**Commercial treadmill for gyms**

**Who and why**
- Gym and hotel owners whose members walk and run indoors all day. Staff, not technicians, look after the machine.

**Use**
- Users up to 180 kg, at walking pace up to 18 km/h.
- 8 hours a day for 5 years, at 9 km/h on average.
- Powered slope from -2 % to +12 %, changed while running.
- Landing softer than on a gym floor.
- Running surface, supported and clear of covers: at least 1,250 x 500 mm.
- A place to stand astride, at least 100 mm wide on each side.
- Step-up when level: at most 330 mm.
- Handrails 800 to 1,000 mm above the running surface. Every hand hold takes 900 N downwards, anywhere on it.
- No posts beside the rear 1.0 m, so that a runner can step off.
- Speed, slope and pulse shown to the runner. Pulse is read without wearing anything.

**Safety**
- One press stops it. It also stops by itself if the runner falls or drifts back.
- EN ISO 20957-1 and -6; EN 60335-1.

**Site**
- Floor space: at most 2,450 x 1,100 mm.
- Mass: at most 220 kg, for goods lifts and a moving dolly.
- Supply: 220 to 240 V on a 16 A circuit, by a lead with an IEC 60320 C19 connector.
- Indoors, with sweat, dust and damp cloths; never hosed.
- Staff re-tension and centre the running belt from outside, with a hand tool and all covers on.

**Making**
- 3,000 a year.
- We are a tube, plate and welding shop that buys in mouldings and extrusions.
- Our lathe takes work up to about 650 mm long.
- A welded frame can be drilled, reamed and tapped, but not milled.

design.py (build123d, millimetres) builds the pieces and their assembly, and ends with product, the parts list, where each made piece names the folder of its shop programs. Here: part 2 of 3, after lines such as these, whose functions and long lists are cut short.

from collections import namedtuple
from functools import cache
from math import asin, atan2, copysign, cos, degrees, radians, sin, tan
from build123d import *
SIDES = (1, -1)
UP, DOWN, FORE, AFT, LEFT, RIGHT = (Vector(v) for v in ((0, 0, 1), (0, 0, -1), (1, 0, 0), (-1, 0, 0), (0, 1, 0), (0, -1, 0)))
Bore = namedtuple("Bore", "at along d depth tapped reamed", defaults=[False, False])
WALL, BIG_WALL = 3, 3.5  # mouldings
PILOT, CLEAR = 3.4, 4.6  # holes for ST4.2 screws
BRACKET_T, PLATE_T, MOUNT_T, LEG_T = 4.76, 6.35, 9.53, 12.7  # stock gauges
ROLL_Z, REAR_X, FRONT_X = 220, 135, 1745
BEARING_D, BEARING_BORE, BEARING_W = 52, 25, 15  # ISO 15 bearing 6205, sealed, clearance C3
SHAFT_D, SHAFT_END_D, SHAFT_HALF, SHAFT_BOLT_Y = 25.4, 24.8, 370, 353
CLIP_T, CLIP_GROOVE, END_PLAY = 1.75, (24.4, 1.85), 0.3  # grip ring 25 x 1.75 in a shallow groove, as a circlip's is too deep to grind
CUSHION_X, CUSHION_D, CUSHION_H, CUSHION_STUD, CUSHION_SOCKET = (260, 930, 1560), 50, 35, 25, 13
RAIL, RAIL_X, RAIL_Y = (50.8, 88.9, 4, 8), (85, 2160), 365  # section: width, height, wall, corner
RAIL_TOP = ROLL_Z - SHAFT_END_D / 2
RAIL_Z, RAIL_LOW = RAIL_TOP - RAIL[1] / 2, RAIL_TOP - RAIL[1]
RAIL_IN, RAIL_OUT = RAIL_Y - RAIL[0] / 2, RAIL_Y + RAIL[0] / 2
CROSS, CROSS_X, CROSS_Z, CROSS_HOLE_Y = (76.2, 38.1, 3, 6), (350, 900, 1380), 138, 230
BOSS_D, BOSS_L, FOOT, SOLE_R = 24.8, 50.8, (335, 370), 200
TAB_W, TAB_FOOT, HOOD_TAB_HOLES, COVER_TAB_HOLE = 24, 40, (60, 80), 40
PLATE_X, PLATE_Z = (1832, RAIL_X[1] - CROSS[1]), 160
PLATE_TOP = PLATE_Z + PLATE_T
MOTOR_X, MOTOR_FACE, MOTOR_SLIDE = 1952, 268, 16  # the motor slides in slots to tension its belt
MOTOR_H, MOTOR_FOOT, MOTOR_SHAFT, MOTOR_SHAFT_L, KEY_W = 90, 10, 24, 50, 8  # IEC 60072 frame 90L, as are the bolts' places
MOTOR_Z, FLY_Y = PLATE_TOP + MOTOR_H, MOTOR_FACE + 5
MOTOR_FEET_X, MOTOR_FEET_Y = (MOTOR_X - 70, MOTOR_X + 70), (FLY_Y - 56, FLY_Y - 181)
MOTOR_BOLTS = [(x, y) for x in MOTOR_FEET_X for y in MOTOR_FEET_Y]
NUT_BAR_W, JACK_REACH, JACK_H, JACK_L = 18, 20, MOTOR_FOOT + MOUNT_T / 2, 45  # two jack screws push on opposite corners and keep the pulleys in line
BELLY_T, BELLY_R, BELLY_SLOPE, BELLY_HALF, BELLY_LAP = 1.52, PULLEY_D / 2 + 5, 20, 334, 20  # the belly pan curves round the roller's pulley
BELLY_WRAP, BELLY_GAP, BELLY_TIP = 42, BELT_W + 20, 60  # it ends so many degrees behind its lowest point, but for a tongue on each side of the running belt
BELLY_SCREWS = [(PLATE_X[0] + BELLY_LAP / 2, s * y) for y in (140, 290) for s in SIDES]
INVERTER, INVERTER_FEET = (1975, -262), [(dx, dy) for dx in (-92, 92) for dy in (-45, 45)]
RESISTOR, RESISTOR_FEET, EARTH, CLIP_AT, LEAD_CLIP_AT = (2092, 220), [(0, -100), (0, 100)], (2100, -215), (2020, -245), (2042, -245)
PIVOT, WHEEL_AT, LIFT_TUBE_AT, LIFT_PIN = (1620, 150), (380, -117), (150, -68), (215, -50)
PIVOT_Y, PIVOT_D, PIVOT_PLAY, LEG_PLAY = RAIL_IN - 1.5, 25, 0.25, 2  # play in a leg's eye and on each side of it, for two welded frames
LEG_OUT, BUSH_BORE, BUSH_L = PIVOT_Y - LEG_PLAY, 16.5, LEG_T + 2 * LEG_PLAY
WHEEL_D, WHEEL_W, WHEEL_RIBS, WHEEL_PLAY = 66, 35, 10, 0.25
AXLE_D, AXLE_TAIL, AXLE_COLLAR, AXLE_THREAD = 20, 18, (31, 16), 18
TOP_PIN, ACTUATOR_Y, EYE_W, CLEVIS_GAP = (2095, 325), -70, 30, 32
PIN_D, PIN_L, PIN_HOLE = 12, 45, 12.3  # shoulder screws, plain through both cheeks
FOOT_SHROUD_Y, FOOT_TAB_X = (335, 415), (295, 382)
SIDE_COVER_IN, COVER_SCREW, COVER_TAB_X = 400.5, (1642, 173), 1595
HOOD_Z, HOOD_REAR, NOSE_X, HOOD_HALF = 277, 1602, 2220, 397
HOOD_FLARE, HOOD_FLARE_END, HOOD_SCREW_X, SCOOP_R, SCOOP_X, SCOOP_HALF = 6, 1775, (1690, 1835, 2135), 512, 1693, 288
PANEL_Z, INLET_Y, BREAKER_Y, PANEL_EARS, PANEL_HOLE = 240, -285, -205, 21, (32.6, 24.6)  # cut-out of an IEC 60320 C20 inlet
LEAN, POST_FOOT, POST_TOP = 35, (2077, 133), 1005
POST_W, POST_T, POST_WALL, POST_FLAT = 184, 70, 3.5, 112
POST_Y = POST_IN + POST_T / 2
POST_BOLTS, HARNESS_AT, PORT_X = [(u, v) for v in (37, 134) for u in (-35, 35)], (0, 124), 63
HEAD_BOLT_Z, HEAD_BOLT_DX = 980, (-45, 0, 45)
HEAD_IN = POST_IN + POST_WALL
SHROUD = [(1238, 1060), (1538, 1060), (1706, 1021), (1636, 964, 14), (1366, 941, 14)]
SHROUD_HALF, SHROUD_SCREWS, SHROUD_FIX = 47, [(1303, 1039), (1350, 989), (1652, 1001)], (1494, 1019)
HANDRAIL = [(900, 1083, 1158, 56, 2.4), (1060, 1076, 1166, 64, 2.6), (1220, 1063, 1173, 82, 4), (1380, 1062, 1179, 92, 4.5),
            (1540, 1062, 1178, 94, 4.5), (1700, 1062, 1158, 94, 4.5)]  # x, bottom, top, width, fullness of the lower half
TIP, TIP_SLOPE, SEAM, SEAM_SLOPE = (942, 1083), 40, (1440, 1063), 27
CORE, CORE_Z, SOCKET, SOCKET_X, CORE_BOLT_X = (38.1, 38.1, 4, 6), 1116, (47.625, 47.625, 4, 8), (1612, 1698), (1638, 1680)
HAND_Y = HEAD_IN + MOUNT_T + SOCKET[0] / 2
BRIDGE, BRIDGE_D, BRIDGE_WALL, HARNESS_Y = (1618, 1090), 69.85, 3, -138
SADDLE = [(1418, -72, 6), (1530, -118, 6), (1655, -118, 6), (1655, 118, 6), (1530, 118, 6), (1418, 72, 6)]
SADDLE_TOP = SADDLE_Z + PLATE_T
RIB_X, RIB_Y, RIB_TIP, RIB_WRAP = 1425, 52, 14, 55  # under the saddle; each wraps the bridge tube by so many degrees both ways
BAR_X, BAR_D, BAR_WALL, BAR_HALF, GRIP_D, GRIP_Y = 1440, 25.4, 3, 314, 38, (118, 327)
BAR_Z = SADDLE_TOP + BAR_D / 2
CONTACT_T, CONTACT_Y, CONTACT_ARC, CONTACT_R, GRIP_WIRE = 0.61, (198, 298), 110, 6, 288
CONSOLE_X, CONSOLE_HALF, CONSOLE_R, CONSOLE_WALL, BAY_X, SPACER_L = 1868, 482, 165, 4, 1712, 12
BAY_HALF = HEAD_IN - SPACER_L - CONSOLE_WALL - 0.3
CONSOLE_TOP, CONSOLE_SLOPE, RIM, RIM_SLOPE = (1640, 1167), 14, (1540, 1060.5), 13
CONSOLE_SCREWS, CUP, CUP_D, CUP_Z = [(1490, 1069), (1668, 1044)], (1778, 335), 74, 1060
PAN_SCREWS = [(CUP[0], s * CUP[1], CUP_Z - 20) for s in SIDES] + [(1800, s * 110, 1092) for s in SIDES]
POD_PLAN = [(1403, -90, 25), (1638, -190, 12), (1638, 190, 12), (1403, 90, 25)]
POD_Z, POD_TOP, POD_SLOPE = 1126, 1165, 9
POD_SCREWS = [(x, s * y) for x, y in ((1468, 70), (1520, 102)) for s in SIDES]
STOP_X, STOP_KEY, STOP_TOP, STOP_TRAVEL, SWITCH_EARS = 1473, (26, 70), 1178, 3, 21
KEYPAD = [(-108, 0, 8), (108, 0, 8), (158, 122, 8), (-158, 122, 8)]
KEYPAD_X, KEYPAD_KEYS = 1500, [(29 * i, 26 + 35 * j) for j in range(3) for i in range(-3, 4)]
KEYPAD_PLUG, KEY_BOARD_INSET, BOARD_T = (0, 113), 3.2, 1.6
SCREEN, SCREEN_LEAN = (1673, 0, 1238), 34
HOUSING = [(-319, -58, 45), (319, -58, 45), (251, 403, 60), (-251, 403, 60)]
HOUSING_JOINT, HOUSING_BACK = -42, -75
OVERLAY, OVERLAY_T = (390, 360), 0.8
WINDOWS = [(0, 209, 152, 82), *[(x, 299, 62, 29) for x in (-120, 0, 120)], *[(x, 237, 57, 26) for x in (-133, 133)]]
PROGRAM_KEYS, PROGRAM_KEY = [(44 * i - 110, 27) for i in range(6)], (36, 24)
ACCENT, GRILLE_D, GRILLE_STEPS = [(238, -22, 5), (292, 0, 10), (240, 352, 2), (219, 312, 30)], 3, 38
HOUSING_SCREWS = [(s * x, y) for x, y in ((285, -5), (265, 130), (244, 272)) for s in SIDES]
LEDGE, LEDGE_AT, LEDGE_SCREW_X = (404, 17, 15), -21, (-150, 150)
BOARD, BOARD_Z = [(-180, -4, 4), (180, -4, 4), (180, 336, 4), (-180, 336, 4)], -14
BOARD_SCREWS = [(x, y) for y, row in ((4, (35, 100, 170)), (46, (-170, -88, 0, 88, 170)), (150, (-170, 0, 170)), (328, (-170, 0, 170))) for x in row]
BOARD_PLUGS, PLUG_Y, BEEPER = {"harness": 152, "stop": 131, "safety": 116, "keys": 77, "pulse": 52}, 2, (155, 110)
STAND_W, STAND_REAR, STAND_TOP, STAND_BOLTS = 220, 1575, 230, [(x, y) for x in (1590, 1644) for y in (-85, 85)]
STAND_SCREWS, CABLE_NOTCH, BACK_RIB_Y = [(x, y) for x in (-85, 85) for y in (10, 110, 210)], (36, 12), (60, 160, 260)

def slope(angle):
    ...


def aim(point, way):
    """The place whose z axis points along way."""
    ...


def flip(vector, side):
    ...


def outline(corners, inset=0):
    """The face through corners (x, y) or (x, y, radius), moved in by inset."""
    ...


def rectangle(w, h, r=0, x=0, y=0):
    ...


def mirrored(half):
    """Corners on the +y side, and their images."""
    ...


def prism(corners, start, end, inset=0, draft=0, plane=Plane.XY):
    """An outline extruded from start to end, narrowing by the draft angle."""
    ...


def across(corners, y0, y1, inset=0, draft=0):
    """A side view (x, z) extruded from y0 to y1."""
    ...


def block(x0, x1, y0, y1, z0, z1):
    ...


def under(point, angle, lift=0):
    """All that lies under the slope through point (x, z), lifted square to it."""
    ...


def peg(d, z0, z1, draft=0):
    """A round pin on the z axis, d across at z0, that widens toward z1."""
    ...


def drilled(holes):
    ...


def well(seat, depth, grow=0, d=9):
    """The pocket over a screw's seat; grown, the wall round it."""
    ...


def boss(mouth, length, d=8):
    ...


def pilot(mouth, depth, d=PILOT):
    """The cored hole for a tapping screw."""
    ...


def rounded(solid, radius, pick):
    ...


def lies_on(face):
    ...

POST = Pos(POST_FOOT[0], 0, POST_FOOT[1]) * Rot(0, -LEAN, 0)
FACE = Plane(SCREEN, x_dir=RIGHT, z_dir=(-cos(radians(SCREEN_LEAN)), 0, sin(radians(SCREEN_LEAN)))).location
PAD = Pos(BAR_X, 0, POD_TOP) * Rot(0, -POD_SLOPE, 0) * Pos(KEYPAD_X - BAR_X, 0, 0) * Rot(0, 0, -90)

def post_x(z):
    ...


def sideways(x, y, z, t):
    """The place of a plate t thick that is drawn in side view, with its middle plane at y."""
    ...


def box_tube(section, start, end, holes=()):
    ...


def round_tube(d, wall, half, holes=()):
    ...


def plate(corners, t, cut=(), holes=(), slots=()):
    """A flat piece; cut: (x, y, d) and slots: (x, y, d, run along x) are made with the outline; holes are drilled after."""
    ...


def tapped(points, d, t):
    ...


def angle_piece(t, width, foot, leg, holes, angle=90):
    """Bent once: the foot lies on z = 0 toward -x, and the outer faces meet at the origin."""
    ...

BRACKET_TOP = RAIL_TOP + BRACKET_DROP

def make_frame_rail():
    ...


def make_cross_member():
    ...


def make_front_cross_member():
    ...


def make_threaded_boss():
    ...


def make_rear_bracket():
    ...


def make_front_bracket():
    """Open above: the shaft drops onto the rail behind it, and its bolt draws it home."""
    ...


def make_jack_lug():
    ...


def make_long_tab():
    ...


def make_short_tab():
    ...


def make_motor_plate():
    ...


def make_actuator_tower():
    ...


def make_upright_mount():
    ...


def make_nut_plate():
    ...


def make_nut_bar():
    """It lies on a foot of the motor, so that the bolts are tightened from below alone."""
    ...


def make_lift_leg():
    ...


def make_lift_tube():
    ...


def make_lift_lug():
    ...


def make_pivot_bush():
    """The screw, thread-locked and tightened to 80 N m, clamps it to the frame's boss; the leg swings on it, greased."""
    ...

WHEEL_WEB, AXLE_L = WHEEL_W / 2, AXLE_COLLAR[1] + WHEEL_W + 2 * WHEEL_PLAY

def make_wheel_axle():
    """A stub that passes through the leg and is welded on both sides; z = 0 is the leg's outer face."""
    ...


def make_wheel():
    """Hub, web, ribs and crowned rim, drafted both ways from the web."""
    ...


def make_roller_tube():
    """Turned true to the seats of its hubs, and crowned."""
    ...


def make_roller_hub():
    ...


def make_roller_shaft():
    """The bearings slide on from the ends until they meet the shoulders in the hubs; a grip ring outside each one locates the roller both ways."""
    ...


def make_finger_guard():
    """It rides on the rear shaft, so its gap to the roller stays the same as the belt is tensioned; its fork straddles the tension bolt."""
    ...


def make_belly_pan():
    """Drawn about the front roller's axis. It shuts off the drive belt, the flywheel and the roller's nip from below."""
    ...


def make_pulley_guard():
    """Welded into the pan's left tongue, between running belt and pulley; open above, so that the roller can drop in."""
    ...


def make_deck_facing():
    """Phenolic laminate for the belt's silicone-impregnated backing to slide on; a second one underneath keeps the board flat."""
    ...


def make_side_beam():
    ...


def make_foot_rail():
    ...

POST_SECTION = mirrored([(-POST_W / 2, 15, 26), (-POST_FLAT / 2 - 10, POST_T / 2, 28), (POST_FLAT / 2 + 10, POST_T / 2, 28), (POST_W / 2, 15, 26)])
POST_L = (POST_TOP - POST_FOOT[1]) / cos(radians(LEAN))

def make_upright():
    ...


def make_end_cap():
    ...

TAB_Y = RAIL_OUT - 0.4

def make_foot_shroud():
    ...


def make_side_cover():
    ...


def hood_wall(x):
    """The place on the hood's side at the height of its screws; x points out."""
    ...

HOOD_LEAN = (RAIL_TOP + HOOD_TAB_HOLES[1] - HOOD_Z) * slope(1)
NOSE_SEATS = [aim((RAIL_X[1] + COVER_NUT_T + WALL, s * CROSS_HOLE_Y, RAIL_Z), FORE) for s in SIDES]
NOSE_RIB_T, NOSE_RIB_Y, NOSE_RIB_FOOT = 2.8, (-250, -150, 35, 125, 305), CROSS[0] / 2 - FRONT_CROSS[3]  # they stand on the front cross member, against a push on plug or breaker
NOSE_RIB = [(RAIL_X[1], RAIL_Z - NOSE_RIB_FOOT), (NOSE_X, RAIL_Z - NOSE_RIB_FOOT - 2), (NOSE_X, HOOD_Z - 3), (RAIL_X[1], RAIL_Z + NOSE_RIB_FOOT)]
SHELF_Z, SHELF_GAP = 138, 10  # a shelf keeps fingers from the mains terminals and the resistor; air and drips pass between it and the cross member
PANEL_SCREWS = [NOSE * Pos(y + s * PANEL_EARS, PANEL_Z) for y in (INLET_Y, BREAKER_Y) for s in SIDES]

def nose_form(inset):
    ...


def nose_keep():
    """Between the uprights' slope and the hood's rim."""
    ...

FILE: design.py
def make_front_cover():
    """Carries the vents and the power entry"""
    with BuildPart() as cover:
        add(nose_form(0))
        add(nose_form(WALL), mode=Mode.SUBTRACT)
        add(nose_keep(), mode=Mode.INTERSECT)
        add([well(s, 70, WALL) & nose_form(WALL / 2) for s in NOSE_SEATS] + [s * peg(7, -11, -1, 0.6) for s in PANEL_SCREWS])
        add([across(NOSE_RIB, y - WALL, y + WALL) & prism(rectangle(NOSE_RIB_T, 240, 0, y, RAIL_Z), NOSE_X - WALL + 1, RAIL_X[1], 0, 0.55, Plane.YZ) for y in NOSE_RIB_Y])
        add(prism(rectangle(2 * HOOD_HALF, NOSE_RIB_T, 0, 0, SHELF_Z), NOSE_X, RAIL_X[1] + SHELF_GAP, 0, 0.55, Plane.YZ) & nose_form(WALL / 2))
        with BuildSketch(Plane.YZ.offset(NOSE_X)):
            with Locations((80, 225)), GridLocations(90, 12, 5, 6):
                SlotOverall(72, 5)
            with Locations((INLET_Y, PANEL_Z), (BREAKER_Y, PANEL_Z)):
                RectangleRounded(*PANEL_HOLE, 1)
        extrude(amount=-WALL, mode=Mode.SUBTRACT)
        add([*[well(s, 70) for s in NOSE_SEATS], *[s * peg(CLEAR, 1, -4) for s in NOSE_SEATS],
             *[pilot(s * Pos(0, 0, -11) * Rot(180, 0, 0), 11, 2.8) for s in PANEL_SCREWS]], mode=Mode.SUBTRACT)
    return cover.part


POST_CAP_H = 25
POST_CAP_SEATS = [Pos(s * PORT_X, 0, WALL) for s in SIDES]


@cache
def post_cap_form(inset):
    form = prism(POST_SECTION, -inset, POST_CAP_H - inset, inset - 1, 2)
    return rounded(form, 7 - inset, lies_on(form.faces().sort_by(Axis.Z)[-1]))


def make_upright_cap():
    with BuildPart() as cap:
        add(post_cap_form(0))
        add(post_cap_form(WALL), mode=Mode.SUBTRACT)
        add([well(s, POST_CAP_H - WALL - 1, WALL) for s in POST_CAP_SEATS])
        add([*[well(s, 30) for s in POST_CAP_SEATS], *[s * peg(CLEAR, 1, -4) for s in POST_CAP_SEATS]], mode=Mode.SUBTRACT)
    return cap.part


# ---------------------------------------------------------------- bridge, handrails and shrouds
TONGUE = (POST_FLAT / 2 - 1) / cos(radians(LEAN))
HEAD_BOLTS = [(post_x(HEAD_BOLT_Z) + dx, HEAD_BOLT_Z) for dx in HEAD_BOLT_DX]
HEAD_PLATE = ([(post_x(880) - TONGUE, 880, 8), (post_x(925) + TONGUE, 925, 8), (post_x(1010) + TONGUE, 1010, 6), (1600, 1033, 20), (SOCKET_X[1], 1033, 8),
               (SOCKET_X[1], 1139, 4), (1606, 1139, 10), (1432, 1051, 10), (post_x(1035) - TONGUE, 1035, 6)], MOUNT_T, [(*BRIDGE, 30)],
              tapped(HEAD_BOLTS, 10, MOUNT_T) + tapped([*CONSOLE_SCREWS, SHROUD_FIX], 4, MOUNT_T))
SOCKET_HOLES = [Bore((x, 0, -SOCKET[1] / 2), UP, 8.5, SOCKET[2]) for x in CORE_BOLT_X]
CORE_HOLES = [Bore((x, 0, -CORE[1] / 2), UP, 8.5, CORE[2]) for x in CORE_BOLT_X]
CORE_NUT = (mirrored([(CORE_BOLT_X[0] - 10, 9, 4), (SOCKET_X[1], 9, 2)]), MOUNT_T, [], tapped([(x, 0) for x in CORE_BOLT_X], 8, MOUNT_T))
CORE_X = (TIP[0] + (CORE_Z - TIP[1]) / slope(TIP_SLOPE), SOCKET_X[1])
BRIDGE_HOLES = [Bore((0, HARNESS_Y, BRIDGE_D / 2), DOWN, 14, 5)]
BAR_OUTLET = 45
BAR_HOLES = [Bore((BAR_D / 2, BAR_OUTLET, 0), AFT, 6, BAR_WALL + 1), *[Bore((0, s * GRIP_WIRE, BAR_D / 2), DOWN, 5, BAR_D) for s in SIDES]]
SADDLE_PLATE = (SADDLE, PLATE_T, [(x, y, 6.5) for x, y in POD_SCREWS], tapped(STAND_BOLTS, 6, PLATE_T) + tapped([(STOP_X, s * SWITCH_EARS) for s in SIDES], 4, PLATE_T))
RIB_NOTCH, RIB_HORN = BRIDGE_D / 2 / cos(radians(RIB_WRAP)), 1 - BRIDGE_D / 2 * cos(radians(RIB_WRAP))
RIB_HORN_Z = (RIB_NOTCH + RIB_HORN) / slope(RIB_WRAP)
RIB = ([(RIB_X - BRIDGE[0], BRIDGE_D / 2), (RIB_X - BRIDGE[0], BRIDGE_D / 2 - RIB_TIP, 6), (RIB_HORN - 4, -RIB_HORN_Z - 6, 3), (RIB_HORN, -RIB_HORN_Z),
        (-RIB_NOTCH, 0, BRIDGE_D / 2), (RIB_HORN, RIB_HORN_Z), (RIB_HORN, BRIDGE_D / 2)], PLATE_T)


def make_head_plate():
    return plate(*HEAD_PLATE)


def make_bridge_tube():
    return round_tube(BRIDGE_D, BRIDGE_WALL, HEAD_IN, BRIDGE_HOLES)


def make_rail_socket():
    return box_tube(SOCKET, *SOCKET_X, SOCKET_HOLES)


def make_saddle():
    return plate(*SADDLE_PLATE)


def make_saddle_rib():
    return plate(*RIB)


def make_handlebar():
    return round_tube(BAR_D, BAR_WALL, BAR_HALF, BAR_HOLES)


def make_handrail_core():
    with BuildPart() as core:
        add(box_tube(CORE, CORE_X[0] - 40, CORE_X[1], CORE_HOLES))
        add(under((CORE_X[0], 0), TIP_SLOPE), mode=Mode.INTERSECT)
    return core.part


def make_core_nut():
    """Welded into the core's mouth."""
    return plate(*CORE_NUT)


def handrail_section(x, z0, z1, width, full):
    points = []
    for a in (radians(15 * i) for i in range(24)):
        n = 2 / (2.5 if sin(a) > 0 else full)
        points.append((x, copysign(round(abs(cos(a)), 9) ** n, cos(a)) * width / 2, (z0 + z1) / 2 + copysign(round(abs(sin(a)), 9) ** n, sin(a)) * (z1 - z0) / 2))
    return Wire([Edge.make_spline(points, periodic=True)])


def make_handrail():
    """Integral-skin foam, moulded round the core."""
    with BuildPart() as foam:
        add(Solid.make_loft([handrail_section(*row) for row in HANDRAIL]))
        add(under(TIP, TIP_SLOPE), mode=Mode.INTERSECT)
        add([under(SEAM, SEAM_SLOPE, 0.5), prism(rectangle(*CORE[:2], CORE[3], 0, CORE_Z), 850, 1750, plane=Plane.YZ)], mode=Mode.SUBTRACT)
    return foam.part


TIP_CAP, TIP_CAP_T, TIP_CAP_SHIFT = (124, 58), 4, 11
TIP_FACE = Pos(CORE_X[0], 0, CORE_Z) * Rot(0, -TIP_SLOPE, 0)


def make_handrail_cap():
    """An oval plate; the rib behind it finds the core's mouth."""
    rib = rectangle(38, 28, 4, 2.5)
    with BuildPart() as cap:
        with BuildSketch(Pos(TIP_CAP_SHIFT, 0)):
            Ellipse(TIP_CAP[0] / 2, TIP_CAP[1] / 2)
        extrude(amount=TIP_CAP_T)
        fillet(cap.edges().sort_by(Axis.Z)[-1], TIP_CAP_T - 0.8)
        add(prism(rib, 0, -2.5).cut(prism(rib, 0, -2.5, 2)))
    return cap.part

@cache
def shroud_form(inset):
    """The outer half, on y = 0."""
    form = across(SHROUD, -inset, SHROUD_HALF - inset, inset, 1.5)
    (x0, z0), (x1, z1, _) = SHROUD[0], SHROUD[-1]
    rear = Plane((x0, 0, z0), x_dir=(z0 - z1, 0, x1 - x0), z_dir=(x0 - x1, 0, z0 - z1))
    nose = prism([(-6, -20), (-6, 21), (34, SHROUD_HALF + 2), (34, 70), (700, 70), (700, -20)], -600, 300, inset, plane=rear)
    return (rounded(form, 10 - inset, lies_on(form.faces().sort_by(Axis.Y)[-1])) & nose).solid()


def shroud_notches():
    return [POST * prism(POST_SECTION, 850, POST_L, -0.7), across([(1436, 1046), (1560, 1016), (1680, 1010), (1680, 1070), (1436, 1070)], -5, 35, 0, 1)]


SHROUD_MEET = 14
SHROUD_SEATS = [aim((x, WALL - SHROUD_MEET, z), LEFT) for x, z in SHROUD_SCREWS]
SHROUD_FIX_SEAT = aim((SHROUD_FIX[0], POST_Y - HEAD_IN + WALL, SHROUD_FIX[1]), LEFT)


def shroud_shell():
    return shroud_form(0).cut(shroud_form(WALL), *shroud_notches())


def make_outer_shroud():
    mouths = [aim((x, SHROUD_MEET, z), RIGHT) for x, z in SHROUD_SCREWS]
    with BuildPart() as shroud:
        add(shroud_shell())
        add([boss(m, 40) & shroud_form(WALL / 2) for m in mouths])
        add([pilot(m, 40) & shroud_form(WALL + 0.5) for m in mouths], mode=Mode.SUBTRACT)
    return shroud.part

def make_inner_shroud():
    """Drawn for the right upright, whose inner side faces +y."""
    seats = [*SHROUD_SEATS, SHROUD_FIX_SEAT]
    with BuildPart() as shroud:
        add(shroud_shell())
        add([well(s, 70, 2.4).fuse(s * peg(13, -WALL, 0)) & shroud_form(WALL / 2).fuse(block(1200, 1720, -30, 0, 900, 1100)) for s in seats])
        add([*[well(s, 70) for s in seats], *[s * peg(CLEAR, 1, -4) for s in seats]], mode=Mode.SUBTRACT)
    return shroud.part


# ---------------------------------------------------------------- console
CONSOLE_PLAN = mirrored([(1380, CONSOLE_HALF), (CONSOLE_X, CONSOLE_HALF, CONSOLE_R)])
CONSOLE_HOLES = [Bore((x, s * (BAY_HALF - 1), z), flip(LEFT, s), 5, CONSOLE_WALL + 2) for x, z in CONSOLE_SCREWS for s in SIDES]


@cache
def console_form(inset):
    """A hoop whose arms run back into the handrails."""
    hoop = prism(CONSOLE_PLAN, 900, 1260, inset - 2.5, 1).cut(prism(rectangle(800, 2 * BAY_HALF, 25, BAY_X - 400), 1270, 890, -inset - 3.7, 1))
    form = (hoop & under(CONSOLE_TOP, -CONSOLE_SLOPE, -inset)).solid()
    for radius, inner in ((48, False), (18, True)):
        top = max((f for f in form.faces() if f.geom_type == GeomType.PLANE), key=lambda f: f.normal_at().Z)
        form = rounded(form, radius - inset, lambda e: lies_on(top)(e) and e.center().X > 1400 and inner == (abs(e.center().Y) < 400 and e.center().X < BAY_X + 12))
    cups = [Pos(CUP[0], s * CUP[1], CUP_Z) * peg(CUP_D + 2 * inset, -inset, 120, 1.5) for s in SIDES]
    return (form & under(SEAM, SEAM_SLOPE, -inset)).solid().cut(*cups).solid()


def rim_at(x):
    """A place on the seam between shell and pan."""
    return Pos(x, 0, RIM[1] - (x - RIM[0]) * slope(RIM_SLOPE)) * Rot(0, RIM_SLOPE, 0)


def console_notches():
    """What lies under the rim, then the openings for the bridge tube and the handrail cores."""
    r = BRIDGE_D / 2 + 1
    tube = across([(BRIDGE[0] - r - 2, 990), (BRIDGE[0] + r + 2, 990), (BRIDGE[0] + r, BRIDGE[1] + r, r - 1), (BRIDGE[0] - r, BRIDGE[1] + r, r - 1)], -397, 397)
    return [under(RIM, -RIM_SLOPE) & under(RIM, 0), tube, *[prism(rectangle(100, CORE[0] + 3, 3, 1548, s * HAND_Y), 1060, 1160) for s in SIDES]]


def console_moulding():
    with BuildPart() as shell:
        add(console_form(0))
        add([console_form(CONSOLE_WALL), *console_notches()], mode=Mode.SUBTRACT)
        for place in PAN_SCREWS:
            mouth = aim(place, DOWN)
            add(boss(mouth, 45) & console_form(CONSOLE_WALL / 2))
            add(pilot(mouth, 45) & console_form(CONSOLE_WALL + 0.3), mode=Mode.SUBTRACT)
    return shell.part


def make_console_shell():
    return console_moulding().cut(*drilled(CONSOLE_HOLES))


PAN_DEPTH = 12
PAN_SEATS = [aim((x, y, z - WALL), DOWN) for x, y, z in PAN_SCREWS]


@cache
def pan_form(inset):
    form = prism(CONSOLE_PLAN, 1120, 920, inset - 1.4, 1).cut(under(RIM, -RIM_SLOPE, inset - PAN_DEPTH)).solid()
    form = rounded(form, 10 - inset, lies_on(min(form.faces(), key=lambda f: f.normal_at().Z)))
    return (form & prism(rectangle(400, 1100, 0, BAY_X + 200), 1040, 920, inset, 1)).solid()


def make_console_pan():
    with BuildPart() as pan:
        add(pan_form(0))
        add(pan_form(WALL), mode=Mode.SUBTRACT)
        add(under(RIM, -RIM_SLOPE), mode=Mode.INTERSECT)
        add([well(s, 140, WALL, 12).cut(under(RIM, -RIM_SLOPE, WALL / 2 - PAN_DEPTH)) for s in PAN_SEATS])
        add([*[well(s, 140, d=12) for s in PAN_SEATS], *[s * peg(CLEAR, 1, -4) for s in PAN_SEATS]], mode=Mode.SUBTRACT)
    return pan.part


POD_DRAFT, SAFETY_Z = 2, 1144
NOSE_WALL, MAGNET_D, MAGNET_T, SWITCH_BODY = 1.6, 12, 5, (18, 28)
STOP_STEM, STOP_SEAT, STOP_SKIRT, SAFETY_KEY = 16, 11, 15, (17, 54)
POD_NOSE = Pos(POD_PLAN[0][0] + (SAFETY_Z - POD_Z) * slope(POD_DRAFT), 0, SAFETY_Z) * Rot(0, POD_DRAFT - 90, 0)


@cache
def pod_form(inset):
    form = (prism(POD_PLAN, POD_Z - inset, 1220, inset - inset * slope(POD_DRAFT), POD_DRAFT) & under((BAR_X, POD_TOP), POD_SLOPE, -inset)).solid()
    return rounded(form, 7 - inset, lies_on(max(form.faces(), key=lambda f: f.normal_at().Z)))


def pod_notches():
    """For the handlebar, and for the display stand and the harness."""
    r = BAR_D / 2 + 0.5
    return [across([(BAR_X - r - 1, 1115), (BAR_X + r + 1, 1115), (BAR_X + r, BAR_Z + r, r - 0.5), (BAR_X - r, BAR_Z + r, r - 0.5)], -130, 130),
            prism(rectangle(30, 320, 0, POD_PLAN[1][0]), 1115, 1143, 0, 2)]


def stop_well(grow=0):
    """It guides the stop key, and its floor takes a blow on the key's end; grown, the wall round it."""
    return prism(rectangle(*STOP_KEY, 6, STOP_X), STOP_TOP - STOP_SKIRT - STOP_TRAVEL - 0.3 - grow, 1200, -0.6 - grow, -1)


def make_key_pod():
    mouths = [aim((x, y, SADDLE_TOP), DOWN) for x, y in POD_SCREWS]
    plug = (PAD * Pos(*KEYPAD_PLUG)).position
    with BuildPart() as pod:
        add(pod_form(0))
        add([pod_form(WALL), *pod_notches()], mode=Mode.SUBTRACT)
        add([solid & pod_form(WALL / 2) for solid in (stop_well(WALL), *[boss(m, 60, 10) for m in mouths])])
        add([pilot(m, 60, 4.6) & pod_form(WALL + 0.3) for m in mouths], mode=Mode.SUBTRACT)
        add([stop_well(), prism(rectangle(*SWITCH_BODY, 0, STOP_X), 1150, 1165, -1), prism(rectangle(14, 34, 2, plug.X - 2), 1160, 1210)], mode=Mode.SUBTRACT)
        add(POD_NOSE * prism(mirrored([(-30, 18), (8, 17)]), -WALL - 1, -NOSE_WALL), mode=Mode.SUBTRACT)  # thin between the magnet and its keeper
    return pod.part


TETHER_Y, COIL_R, COIL_TURNS, COIL_PITCH, COIL_AT = -18, 11, 13, 2.4, (-16, 22)  # 0.9 m of coiled cord hang under the key
TETHER_END = (COIL_AT[0] - COIL_TURNS * COIL_PITCH - 10, TETHER_Y, COIL_AT[1])
TETHER = [(0, TETHER_Y, 13), (-3, TETHER_Y + 3, 20),
          *[(COIL_AT[0] - COIL_PITCH * i / 4, TETHER_Y + COIL_R * cos(radians(90 * i)), COIL_AT[1] + COIL_R * sin(radians(90 * i))) for i in range(4 * COIL_TURNS + 1)], TETHER_END]


@cache
def stop_key_form(inset):
    form = prism(rectangle(*STOP_KEY, 6), -STOP_SKIRT - inset, -inset, inset, 1)
    return rounded(form, 3 - inset, lies_on(form.faces().sort_by(Axis.Z)[-1]))


def make_stop_key():
    with BuildPart() as key:
        add(stop_key_form(0))
        add(stop_key_form(2), mode=Mode.SUBTRACT)
        add(peg(9.4, -STOP_STEM, -1, 0.6))
        add([peg(5.9, -STOP_STEM, -STOP_SEAT), peg(5, -STOP_SEAT, -2, -1)], mode=Mode.SUBTRACT)
    return key.part


@cache
def safety_key_form(inset):
    form = prism(rectangle(*SAFETY_KEY, 7), -inset, 14 - inset, inset, 2)
    return rounded(form, 4 - inset, lies_on(form.faces().sort_by(Axis.Z)[-1]))


def make_safety_key():
    """A hollow grip with a socket for the magnet and an eye for the tether."""
    with BuildPart() as key:
        add(safety_key_form(0))
        add(safety_key_form(2), mode=Mode.SUBTRACT)
        add(peg(MAGNET_D + 3.4, 0, 13, 1) & safety_key_form(1))
        add([peg(MAGNET_D + 0.15, MAGNET_T, 0, 0.6), peg(MAGNET_D - 1, MAGNET_T, 12, -1), Pos(0, TETHER_Y) * peg(3, 10, 15)], mode=Mode.SUBTRACT)
    return key.part


def make_key_board():
    with BuildPart() as board:
        with BuildSketch():
            add(outline(KEYPAD, KEY_BOARD_INSET))
        extrude(amount=BOARD_T)
    return board.part


KEY, KEY_H, MAT_T, SWITCH_H, KEY_PLAY = (21, 22), 6.5, 1.2, 1.7, 0.35


@cache
def key_mat_form(inset):
    """Hollow keys on a skin, with a rim round the board."""
    skin = prism(KEYPAD, -inset, BOARD_T + MAT_T - inset, 2.5 * inset, 2)
    return skin.fuse(*[prism(rectangle(*KEY, 5, x, y), 0, KEY_H - inset, inset, 8) for x, y in KEYPAD_KEYS]).solid()


def make_key_mat():
    with BuildPart() as mat:
        add(key_mat_form(0))
        add(key_mat_form(MAT_T), mode=Mode.SUBTRACT)
        with BuildSketch(Plane.XY.offset(BOARD_T + SWITCH_H + KEY_PLAY)):
            with Locations(*KEYPAD_KEYS):
                Circle(2)
        extrude(amount=KEY_H - BOARD_T - SWITCH_H - 0.8)
    return mat.part


GRIP_BORE_L = BAR_HALF - GRIP_Y[0] + 1


def grip_form(inset):
    length, r = GRIP_Y[1] - GRIP_Y[0], GRIP_D / 2 - inset
    with BuildPart() as form:
        with BuildSketch(Plane.XZ):
            add(outline([(0, 0), (r - 2, 0), (r - 2, 50, 40), (r, 68, 40), (r, length - inset, 16 - inset), (0, length - inset)]))
        revolve(axis=Axis.Z)
    return form.part


def contact_form(grow=0):
    """A curved pad with round corners that starts on the x axis; grown, the pocket for a contact."""
    r, length, spread = GRIP_D / 2 - CONTACT_T, CONTACT_Y[1] - CONTACT_Y[0], degrees(2 * grow / GRIP_D)
    with BuildPart() as shell:
        with BuildSketch(Plane.XZ):
            add(outline([(r, -grow), (r + 1.5, -grow), (r + 1.5, length + grow), (r, length + grow)]))
        revolve(axis=Axis.Z, revolution_arc=CONTACT_ARC + 2 * spread)
        fillet(shell.edges().sort_by(SortBy.LENGTH)[:4], CONTACT_R + grow)
    return Rot(0, 0, -spread) * shell.part


def make_pulse_grip():
    """A sleeve with a closed end; the bar fills it, and the contacts' leads pass through it into the bar."""
    with BuildPart() as grip:
        add(grip_form(0))
        add([peg(BAR_D, 0, GRIP_BORE_L), aim((0, 0, GRIP_WIRE - GRIP_Y[0]), FORE) * peg(4, -GRIP_D, GRIP_D)], mode=Mode.SUBTRACT)
        with Locations((0, 0, CONTACT_Y[0] - GRIP_Y[0])), PolarLocations(0, 2, -CONTACT_ARC / 2):
            add(contact_form(0.15), mode=Mode.SUBTRACT)
    return grip.part


def make_pulse_contact():
    """It lies flush with the grip."""
    return (contact_form() & peg(GRIP_D, 0, GRIP_BORE_L)).solid()


# ---------------------------------------------------------------- display
HOUSING_MEET, LENS_T, BOARD_PILOT = HOUSING_JOINT - 4, 1, 2.3


@cache
def display_front_form(inset):
    cheeks = across([(-400, -100), (400, -100), (400, -44), (225, 0, 150), (-225, 0, 150), (-400, -44)], -100, 450, inset)
    form = (prism(HOUSING, HOUSING_JOINT - 10, 10, inset - 10 * slope(2), 2) & cheeks).solid()
    form = rounded(form, 14 - inset, lambda e: e.bounding_box().min.Z > HOUSING_JOINT and not (e.geom_type == GeomType.LINE and e.bounding_box().size.Y > 400
                                                                                               and e.bounding_box().size.X < 1))
    return form


def make_display_front():
    with BuildPart() as front:
        add(display_front_form(0))
        add([display_front_form(-0.8) & prism([(s * x, y, r) for x, y, r in ACCENT], -30, 5) for s in SIDES])  # raised cheek strips
        add([display_front_form(BIG_WALL), block(-400, 400, -100, 450, -100, HOUSING_JOINT)], mode=Mode.SUBTRACT)
        for x, y in HOUSING_SCREWS:
            mouth = aim((x, y, HOUSING_MEET), DOWN)
            add(boss(mouth, 45).cut(block(-400, 400, -100, 450, -40, 10).cut(display_front_form(BIG_WALL / 2))))
            add(pilot(mouth, 45).cut(block(-400, 400, -100, 450, -40, 10).cut(display_front_form(BIG_WALL + 0.3))), mode=Mode.SUBTRACT)
        add([Pos(x, y) * peg(6, BOARD_Z, -2, 0.6) for x, y in BOARD_SCREWS])
        add([pilot(aim((x, y, BOARD_Z), DOWN), 8.5, BOARD_PILOT) for x, y in BOARD_SCREWS], mode=Mode.SUBTRACT)
        add(prism(rectangle(*OVERLAY, 14, 0, OVERLAY[1] / 2), -OVERLAY_T, 1, -0.3), mode=Mode.SUBTRACT)
        with BuildSketch():
            add(display_openings())
            with Locations(*[(x, LEDGE_AT) for x in LEDGE_SCREW_X]):
                Circle(CLEAR / 2)
        extrude(amount=-BIG_WALL, mode=Mode.SUBTRACT)
        with BuildSketch(Plane.XY.offset(2)):
            with Locations(*grille_places()):
                Circle(GRILLE_D / 2)
        extrude(amount=-26, mode=Mode.SUBTRACT)
    return front.part


def grille_places():
    """Three rows of holes up each cheek, clear of the screw bosses."""
    inner_low, outer_low, outer_high, inner_high = (Vector(c[:2]) for c in ACCENT)
    rows = [(inner_low + (outer_low - inner_low) * u, inner_high + (outer_high - inner_high) * u) for u in (0.25, 0.5, 0.75)]
    places = [low + (high - low) * (i / GRILLE_STEPS) for low, high in rows for i in range(1, GRILLE_STEPS - 1)]
    return [(s * p.X, p.Y) for p in places for s in SIDES if all((p - Vector(screw)).length > 8 for screw in HOUSING_SCREWS)]


def display_openings():
    return [outline(rectangle(w, h, 2, x, y)) for x, y, w, h in WINDOWS] + [outline(rectangle(*PROGRAM_KEY, 5, x, y), -0.5) for x, y in PROGRAM_KEYS]


@cache
def display_back_form(inset):
    form = prism(HOUSING, HOUSING_JOINT + inset, HOUSING_BACK + inset, inset - inset * slope(6), 6)
    return rounded(form, 12 - inset, lies_on(form.faces().sort_by(Axis.Z)[0]))


STAND_PILOT, STAND_BOSS = 3.9, 15


def cable_notch():
    return prism(rectangle(CABLE_NOTCH[0], 20, 0, -HARNESS_Y, HOUSING[0][1]), HOUSING_JOINT + 1, HOUSING_JOINT - CABLE_NOTCH[1], 0, 5)


def make_display_back():
    with BuildPart() as back:
        add(display_back_form(0))
        add(display_back_form(BIG_WALL), mode=Mode.SUBTRACT)
        add([prism(rectangle(700, 2.4, 0, 0, y), HOUSING_BACK + 1, HOUSING_BACK + 25, 0, 0.6) & display_back_form(BIG_WALL / 2) for y in BACK_RIB_Y])
        add([Pos(x, y) * peg(9.4, HOUSING_MEET, HOUSING_BACK + 1, 0.6) for x, y in HOUSING_SCREWS])
        add([Pos(x, y) * peg(10, HOUSING_BACK + STAND_BOSS, HOUSING_BACK + 1, 0.6) for x, y in STAND_SCREWS])
        add([*[Pos(x, y) * peg(CLEAR, HOUSING_MEET, HOUSING_BACK, 0.6) for x, y in HOUSING_SCREWS], cable_notch(),
             *[pilot(aim((x, y, HOUSING_BACK), DOWN), STAND_BOSS, STAND_PILOT) for x, y in STAND_SCREWS]], mode=Mode.SUBTRACT)
        with BuildSketch(Plane.XY.offset(HOUSING_BACK)):  # vents, which also let the beeper be heard
            with Locations(*[(s * BEEPER[0], BEEPER[1]) for s in SIDES]), GridLocations(0, 8, 1, 7):
                SlotOverall(50, 3)
        extrude(amount=BIG_WALL, mode=Mode.SUBTRACT)
    return back.part


def make_overlay():
    with BuildPart() as overlay:
        with BuildSketch():
            add(outline(rectangle(*OVERLAY, 14, 0, OVERLAY[1] / 2)))
            add(display_openings(), mode=Mode.SUBTRACT)
        extrude(amount=OVERLAY_T)
    return overlay.part


LENS_SIZE, LENS_AT = (330, 160), 241
LENS = rectangle(*LENS_SIZE, 6, 0, LENS_AT)


def make_window_lens():
    return plate(LENS, LENS_T)


PROGRAM_SWITCH_H = 5


@cache
def key_strip_form(inset):
    web = prism(rectangle(272, 29, 4, 0, PROGRAM_KEYS[0][1]), -BIG_WALL - MAT_T - inset, -BIG_WALL - inset, -inset)
    return web.fuse(*[prism(rectangle(*PROGRAM_KEY, 5, x, y), -BIG_WALL - 1 - inset, 2 - inset, inset, 3) for x, y in PROGRAM_KEYS]).solid()


def make_key_strip():
    with BuildPart() as strip:
        add(key_strip_form(0))
        add(key_strip_form(MAT_T), mode=Mode.SUBTRACT)
        add([Pos(x, y) * peg(4, BOARD_Z + PROGRAM_SWITCH_H + KEY_PLAY, 1.5, 1) for x, y in PROGRAM_KEYS])
    return strip.part


@cache
def ledge_form(inset):
    form = prism(rectangle(*LEDGE[:2], 6), -inset, LEDGE[2] - inset, inset, 2)
    return rounded(form, 3.5 - inset, lies_on(form.faces().sort_by(Axis.Z)[-1]))


def make_tablet_ledge():
    with BuildPart() as ledge:
        add(ledge_form(0))
        add(ledge_form(2.5), mode=Mode.SUBTRACT)
        add([Pos(x, 0) * peg(7.6, 0, LEDGE[2] - 1, 0.6) for x in LEDGE_SCREW_X])
        add([pilot(aim((x, 0, 0), DOWN), LEDGE[2] - 2.5) for x in LEDGE_SCREW_X], mode=Mode.SUBTRACT)
    return ledge.part


def make_display_board():
    return plate(BOARD, BOARD_T, [(x, y, 3.2) for x, y in BOARD_SCREWS])


STAND_WAY = FACE.y_axis.direction
STAND_FACE = FACE * Pos(0, 0, HOUSING_BACK - BRACKET_T)
STAND_RISE = (STAND_FACE.position.Z - SADDLE_TOP) / STAND_WAY.Z
STAND_HEEL = STAND_FACE.position - STAND_WAY * STAND_RISE
STAND = (BRACKET_T, STAND_W, STAND_HEEL.X - STAND_REAR, STAND_RISE + STAND_TOP,
         [*[Bore((x - STAND_HEEL.X, y, 0), UP, 6.6, BRACKET_T) for x, y in STAND_BOLTS],
          *[Bore(STAND_WAY * (STAND_RISE + y) + LEFT * x, FACE.z_axis.direction, 5.5, BRACKET_T) for x, y in STAND_SCREWS]], 90 - SCREEN_LEAN)


def make_display_stand():
    return angle_piece(*STAND)


def opposite(piece):
    """The other hand of a piece."""
    return piece.mirror(Plane.XZ)


# ---------------------------------------------------------------- bought parts
def screw(d, length, head_d, head_h, key, round_head=0.0, shoulder=None):
    with BuildPart() as part:
        add(peg(head_d, 0, head_h))
        fillet(part.edges().sort_by(Axis.Z)[-1], round_head or head_h / 10)
        add(peg(d, 0, -length))
        if shoulder:
            add(peg(shoulder[0], 0, -shoulder[1]))
        with BuildSketch(Plane.XY.offset(head_h)):
            if key:
                RegularPolygon(key / 2, 6, major_radius=False)
            else:
                Rectangle(head_d / 2, head_d / 9)
                Rectangle(head_d / 9, head_d / 2)
        extrude(amount=-head_h / 2, mode=Mode.SUBTRACT)
    return part.part


@cache
def tapping(d, length):
    return screw(d, length, round(1.9 * d, 1), round(0.83 * d, 1), 0, 0.4 * d)


@cache
def pan_head(d, length):
    return screw(d, length, {4: 8, 5: 9.5}[d], {4: 3.1, 5: 3.7}[d], 0, 0.4 * d)


@cache
def cap_head(d, length):
    return screw(d, length, {8: 13, 10: 16, 16: 24}[d], d, d - 2)

@cache
def button_head(d, length):
    return screw(d, length, 1.75 * d, 0.55 * d, {6: 4, 8: 5, 10: 6}[d], 0.45 * d)


def ring(bore, d, h):
    return peg(d, 0, h).cut(peg(bore, 0, h))


def nut(d, flats, h):
    with BuildPart() as part:
        with BuildSketch():
            RegularPolygon(flats / 2, 6, major_radius=False)
            Circle(d / 2, mode=Mode.SUBTRACT)
        extrude(amount=h)
    return part.part


def levelling_foot():
    """The frame rocks on its domed sole as the front rises."""
    with BuildPart() as foot:
        with BuildSketch(Plane.XZ):
            add(outline([(0, 0), (40, 0), (40, 16, 4), (14, 22), (8, 22), (8, 105), (0, 105)]))
            with Locations((0, SOLE_R)):
                Circle(SOLE_R, mode=Mode.INTERSECT)
        revolve(axis=Axis.Z)
    return foot.part


def grip_ring():
    return ring(CLIP_GROOVE[0], 33, CLIP_T).cut(block(0, 20, -2, 2, 0, 2))


def cushion_mount():
    """Rubber bonded between two steel discs: a stud below, a threaded socket above."""
    return peg(CUSHION_D, 0, CUSHION_H).fuse(peg(10, 0, -CUSHION_STUD)).cut(peg(10, CUSHION_H, CUSHION_H - CUSHION_SOCKET))


def garment_clip():
    """Its eye lies at the origin, and its jaws point to -x."""
    side = [(5, -1), (5, 1), (-12, 1), (-5, 7), (-6, 8.5), (-18, 5, 6), (-32, 2, 1), (-32, -1)]
    return across(side, -7, 7).cut(peg(3, -2, 2))

def cable_clamp(d):
    return block(-9, 9, -6, 6, 0, 14).cut(aim((0, 0, 8), LEFT) * peg(d, -7, 7))


def ring_lug():
    return ring(5.3, 10, 0.8).fuse(block(-2.5, 2.5, -10, -4, 0, 0.8), block(-2.5, 2.5, -18, -10, 0, 4))


def bush(d, length, bore, flange=1.5):
    """The flange lies on z = 0; the lip of a grommet and the bulge of a rivet nut behind the wall are left off"""
    return ring(bore, d + 4, flange).fuse(Pos(0, 0, -length) * ring(bore, d, length))


def belt(a, ra, b, rb, t, width):
    """An endless belt round two wheels at (x, z)."""
    a, b = Vector(a), Vector(b)
    way, lean = (b - a).normalized(), (ra - rb) / (b - a).length
    normals = [way * lean + UP.cross(way) * (s * (1 - lean ** 2) ** 0.5) for s in SIDES]
    with BuildPart() as loop:
        with BuildSketch(Plane.XZ):
            for grow, mode in ((t, Mode.ADD), (0, Mode.SUBTRACT)):
                with BuildLine():
                    for centre, r, out in ((a, ra + grow, -way), (b, rb + grow, way)):
                        ThreePointArc(centre + normals[0] * r, centre + out * r, centre + normals[1] * r)
                    for n in normals:
                        Line(a + n * (ra + grow), b + n * (rb + grow))
                make_face(mode=mode)
        extrude(amount=width / 2, both=True)
    return loop.part


MOTOR_L = 275
KEY_SEAT = block(MOTOR_SHAFT / 2 - 4, MOTOR_SHAFT / 2 + 3, -KEY_W / 2, KEY_W / 2, 5, MOTOR_SHAFT_L - 5)


def motor_body():
    """The shaft points along +z from the front face; the feet lie toward +y."""
    with BuildPart() as motor:
        add(peg(160, 0, -MOTOR_L))
        fillet(motor.edges().filter_by(GeomType.CIRCLE), 12)
        with Locations((0, 0, -120)), PolarLocations(81, 24):
            Box(10, 3, 170)  # cooling fins
        add([block(-88, 88, MOTOR_H - MOTOR_FOOT, MOTOR_H, -191, -36), block(-45, 45, 60, MOTOR_H, -191, -36), block(70, 108, -35, 25, -260, -208)])
        with BuildSketch(Plane.XZ.offset(-MOTOR_H)):
            with Locations(*[(x - MOTOR_X, y - MOTOR_FACE) for x, y in MOTOR_BOLTS]):
                Circle(10 / 2)
        extrude(amount=MOTOR_FOOT, mode=Mode.SUBTRACT)
        add(peg(30.1, 0, -MOTOR_L + 30), mode=Mode.SUBTRACT)
    return motor.part


def motor_shaft():
    """From the flywheel's seat."""
    return peg(30, 0, -MOTOR_L + 25.1).fuse(peg(MOTOR_SHAFT, 0, MOTOR_SHAFT_L)).cut(KEY_SEAT, peg(8, MOTOR_SHAFT_L, MOTOR_SHAFT_L - 19))


ACTUATOR_WAY = Vector(PIVOT[0] + LIFT_PIN[0] - TOP_PIN[0], 0, PIVOT[1] + LIFT_PIN[1] - TOP_PIN[1])
ACTUATOR_L = ACTUATOR_WAY.length


def eye():
    return aim((0, 0, 0), LEFT) * peg(28, -EYE_W / 2, EYE_W / 2)


def pin_bore():
    return aim((0, 0, 0), LEFT) * peg(PIN_D + 0.1, -20, 20)


def actuator_body():
    """Gearbox, motor, capacitor and screw, along +z from the top eye."""
    return eye().fuse(block(-12, 12, -EYE_W / 2, EYE_W / 2, 0, 32), prism(rectangle(60, 138, 29, 0, -39), 30, 68), Pos(0, -74) * peg(62, 68, 170),
                      Pos(-14, -32) * peg(22, 68, 130), peg(16, 68, ACTUATOR_L - 45)).cut(pin_bore())


def actuator_tube():
    """Along -z from the bottom eye."""
    return eye().fuse(peg(26, 0, 92 - ACTUATOR_L)).cut(pin_bore(), peg(16.1, -20, -ACTUATOR_L))


def footed(body, base, feet, d):
    return body.fuse(base).cut(*[Pos(x, y) * peg(d, -1, 5) for x, y in feet])


def inverter():
    fins = [block(-80, 80, y - 1, y + 1, 2, 30) for y in range(-54, 55, 12)]
    return footed(block(-80, 80, -56, 56, 28, 118).fuse(*fins), block(-100, 100, -56, 56, 0, 2), INVERTER_FEET, 5.5)


def resistor():
    return footed(block(-15, 15, -88, 88, 0, 40), block(-15, 15, -110, 110, 0, 2), RESISTOR_FEET, 5.5)


def panel_unit(depth, tabs):
    """Flange on z = 0, body and blade terminals behind it."""
    body = prism(rectangle(*PANEL_HOLE, 1), -depth, 0, 0.3).fuse(*[block(x - 3.15, x + 3.15, y - 0.4, y + 0.4, -depth - 9, -depth) for x, y in tabs])
    return footed(body, prism(rectangle(53, 33, 5), 0, 3), [(s * PANEL_EARS, 0) for s in SIDES], 3.8)


INLET_TABS, BREAKER_TABS = [(9, 7), (9, -7), (-9, 0)], [(x, y) for x in (-9, 9) for y in (7, -7)]
SWITCH_TOP = STOP_TOP - STOP_STEM - STOP_TRAVEL - SADDLE_TOP


def stop_switch():
    return footed(prism(rectangle(*SWITCH_BODY), 0, SWITCH_TOP), block(-9, 9, -27, 27, 0, 3), [(0, s * SWITCH_EARS) for s in SIDES], 4.5).cut(peg(6.1, 8, 30))


def numbered(name, *numbers):
    return [f"{name}-{n}" for n in numbers]


def copies(name, count):
    return numbered(name, *range(1, count + 1))


if __name__ == "__main__":
    def both(x, y, z, way):
        """A place on the left and its image on the right."""
        return [aim((x, s * y, z), flip(way, s)) for s in SIDES]

    def paired(places):
        """The left ones first, then their images."""
        return [aim(flip(p.position, s), flip(p.z_axis.direction, s)) for s in SIDES for p in places]

    def tab(x, s, way):
        return Plane((x, s * TAB_Y, RAIL_LOW), x_dir=flip(LEFT, s), z_dir=way).location

    def hood_tab(x, s):
        wall = hood_wall(x) * Pos(-BIG_WALL - HOOD_LEAN - 0.1, 0, -HOOD_TAB_HOLES[1])
        return Plane(flip(wall.position, s), x_dir=flip(wall.x_axis.direction, s), z_dir=UP).location

    rail, cross, threaded_boss, tower, mount = make_frame_rail(), make_cross_member(), make_threaded_boss(), make_actuator_tower(), make_upright_mount()
    rear_bracket, front_bracket, long_tab, short_tab = make_rear_bracket(), make_front_bracket(), make_long_tab(), make_short_tab()
    leg, lug, wheel, cushion, foot_rail, nut_plate = make_lift_leg(), make_lift_lug(), make_wheel(), cushion_mount(), make_foot_rail(), make_nut_plate()
    tube, hub, shaft, beam, upright, post_cap = make_roller_tube(), make_roller_hub(), make_roller_shaft(), make_side_beam(), make_upright(), make_upright_cap()
    end_cap, foot_shroud, side_cover, outer, inner = make_end_cap(), make_foot_shroud(), make_side_cover(), make_outer_shroud(), make_inner_shroud()
    head_plate, socket, core, foam, tip = make_head_plate(), make_rail_socket(), make_handrail_core(), make_handrail(), make_handrail_cap()
    grip, contact, foot, clip, washer = make_pulse_grip(), make_pulse_contact(), levelling_foot(), grip_ring(), ring(8.4, 16, 1.6)
    inner_ring, outer_ring, locknut, pin_nut = ring(BEARING_BORE, 33.6, BEARING_W), ring(33.7, BEARING_D, BEARING_W), nut(16, 24, 8), nut(10, 16, 11.4)
    pivot_bush, nut_bar, core_nut, axle, jack_lug = make_pivot_bush(), make_nut_bar(), make_core_nut(), make_wheel_axle(), make_jack_lug()
    guard, facing, rib, jack_screw = make_finger_guard(), make_deck_facing(), make_saddle_rib(), nut(8, 13, 5.3).fuse(peg(8, 5.3, -JACK_L))
    pin, spacer = screw(10, PIN_L + 16, 18, 9, 6, shoulder=(PIN_D, PIN_L)), nut(4, 7, SPACER_L).fuse(peg(4, 0, 3), peg(4, 0, -6))

    rollers = [(x, s) for x in (REAR_X, FRONT_X) for s in SIDES]
    lift, motor = Pos(PIVOT[0], 0, PIVOT[1]), Pos(MOTOR_X, 0, MOTOR_Z) * Rot(-90, 0, 0)
    wheel_x, wheel_z, pin_x, pin_z = PIVOT[0] + WHEEL_AT[0], PIVOT[1] + WHEEL_AT[1], PIVOT[0] + LIFT_PIN[0], PIVOT[1] + LIFT_PIN[1]
    actuator = Pos(TOP_PIN[0], ACTUATOR_Y, TOP_PIN[1]) * Rot(0, degrees(atan2(ACTUATOR_WAY.X, ACTUATOR_WAY.Z)), 0)
    clevis, pins = CLEVIS_GAP / 2 + PLATE_T, (TOP_PIN, (pin_x, pin_z))
    cheeks = [ACTUATOR_Y + s * (clevis - PLATE_T / 2) for s in SIDES]
    cushions = [(x, s * RAIL_Y) for x in CUSHION_X for s in SIDES]
    post_ends = [POST * Pos(0, s * POST_Y, 0) * Rot(180, 0, 0) for s in SIDES]
    front_face = FRONT_X + SHAFT_END_D / 2 + MOUNT_T
    jacks = [Plane((x + s * NUT_BAR_W / 2, y, PLATE_TOP + JACK_H), x_dir=flip(LEFT, s), z_dir=FORE * s).location for x, y, s in zip(MOTOR_FEET_X, MOTOR_FEET_Y, (-1, 1))]
    earth_lugs = [Pos(*EARTH, PLATE_TOP + 1 + 0.8 * n) * Rot(0, 0, angle) for n, angle in enumerate((0, 180, 135))]

    assembly = Compound(children=[
        Pos(0, RAIL_Y, RAIL_Z) * rail,  # Left frame rail-1
        Pos(0, -RAIL_Y, RAIL_Z) * opposite(rail),  # Right frame rail-1
        *[Pos(x, 0, CROSS_Z) * Rot(0, 0, 90) * cross for x in CROSS_X],  # Cross member
        Plane((RAIL_X[1] - CROSS[1] / 2, 0, RAIL_Z), x_dir=LEFT, z_dir=AFT) * make_front_cross_member(),  # Front cross member-1
        *[p * threaded_boss for p in both(*FOOT, RAIL_LOW, DOWN) + both(PIVOT[0], PIVOT_Y, PIVOT[1], LEFT)],  # Threaded boss
        *[Pos(RAIL_X[0] - BRACKET_T, s * RAIL_Y, BRACKET_TOP) * Rot(0, 180, 0) * rear_bracket for s in SIDES],  # Rear bracket
        *[Plane((front_face - (1 + s) * MOUNT_T / 2, s * SHAFT_BOLT_Y, RAIL_TOP), x_dir=flip(LEFT, s), z_dir=FORE * s) * front_bracket for s in SIDES],  # Front bracket
        *[hood_tab(x, s) * long_tab for s in SIDES for x in HOOD_SCREW_X],  # Long tab
        *[tab(x, s, DOWN) * long_tab for s in SIDES for x in FOOT_TAB_X],  # Long tab
        *[tab(COVER_TAB_X, s, DOWN) * short_tab for s in SIDES],  # Short tab
        Pos(0, 0, PLATE_Z) * make_motor_plate(),  # Motor plate-1
        Pos(FRONT_X, 0, ROLL_Z) * make_belly_pan(),  # Belly pan-1
        sideways(FRONT_X, (BELLY_GAP + BELLY_T) / 2, ROLL_Z, BELLY_T) * make_pulley_guard(),  # Pulley guard-1
        *[aim((x, y, PLATE_Z - BELLY_T), DOWN) * pan_head(5, 10) for x, y in BELLY_SCREWS],  # Belly pan screw
        *[p * Pos(0, -JACK_H, JACK_REACH) * jack_lug for p in jacks],  # Jack lug
        *[sideways(TOP_PIN[0], y, TOP_PIN[1], PLATE_T) * tower for y in cheeks],  # Actuator tower
        *[POST * sideways(0, s * (RAIL_OUT + MOUNT_T / 2), 0, MOUNT_T) * mount for s in SIDES],  # Upright mount
        *[Pos(FOOT[0], s * FOOT[1], 0) * foot for s in SIDES],  # Levelling foot
        *[p * locknut for p in both(*FOOT, RAIL_LOW - BOSS_L, DOWN)],  # Foot locknut
        *[lift * sideways(0, s * (LEG_OUT - LEG_T / 2), 0, LEG_T) * leg for s in SIDES],  # Lift leg
        lift * Pos(LIFT_TUBE_AT[0], 0, LIFT_TUBE_AT[1]) * Rot(0, 0, 90) * make_lift_tube(),  # Lift tube-1
        *[sideways(pin_x, y, pin_z, PLATE_T) * lug for y in cheeks],  # Lift lug
        *[p * pivot_bush for p in both(PIVOT[0], PIVOT_Y, PIVOT[1], RIGHT)],  # Pivot bush
        *[p * ring(17, 30, 3) for p in both(PIVOT[0], PIVOT_Y - BUSH_L, PIVOT[1], RIGHT)],  # Pivot washer
        *[p * cap_head(16, 40) for p in both(PIVOT[0], PIVOT_Y - BUSH_L - 3, PIVOT[1], RIGHT)],  # Pivot screw
        *[p * wheel for p in both(wheel_x, LEG_OUT + AXLE_COLLAR[1] + WHEEL_PLAY, wheel_z, LEFT)],  # Wheel
        *[p * axle for p in both(wheel_x, LEG_OUT, wheel_z, LEFT)],  # Wheel axle
        *[p * ring(9, 28, 3) for p in both(wheel_x, LEG_OUT + AXLE_L, wheel_z, LEFT)],  # Axle washer
        *[p * button_head(8, 16) for p in both(wheel_x, LEG_OUT + AXLE_L + 3, wheel_z, LEFT)],  # Axle screw
        actuator * actuator_body(),  # Actuator-1
        actuator * Pos(0, 0, ACTUATOR_L) * actuator_tube(),  # Actuator tube-1
        *[aim((x, ACTUATOR_Y + PIN_L / 2, z), LEFT) * pin for x, z in pins],  # Actuator pin
        *[aim((x, ACTUATOR_Y - PIN_L / 2, z), RIGHT) * pin_nut for x, z in pins],  # Pin nut
        *[Pos(x, 0, ROLL_Z) * Rot(90, 0, 0) * tube for x in (REAR_X, FRONT_X)],  # Roller tube
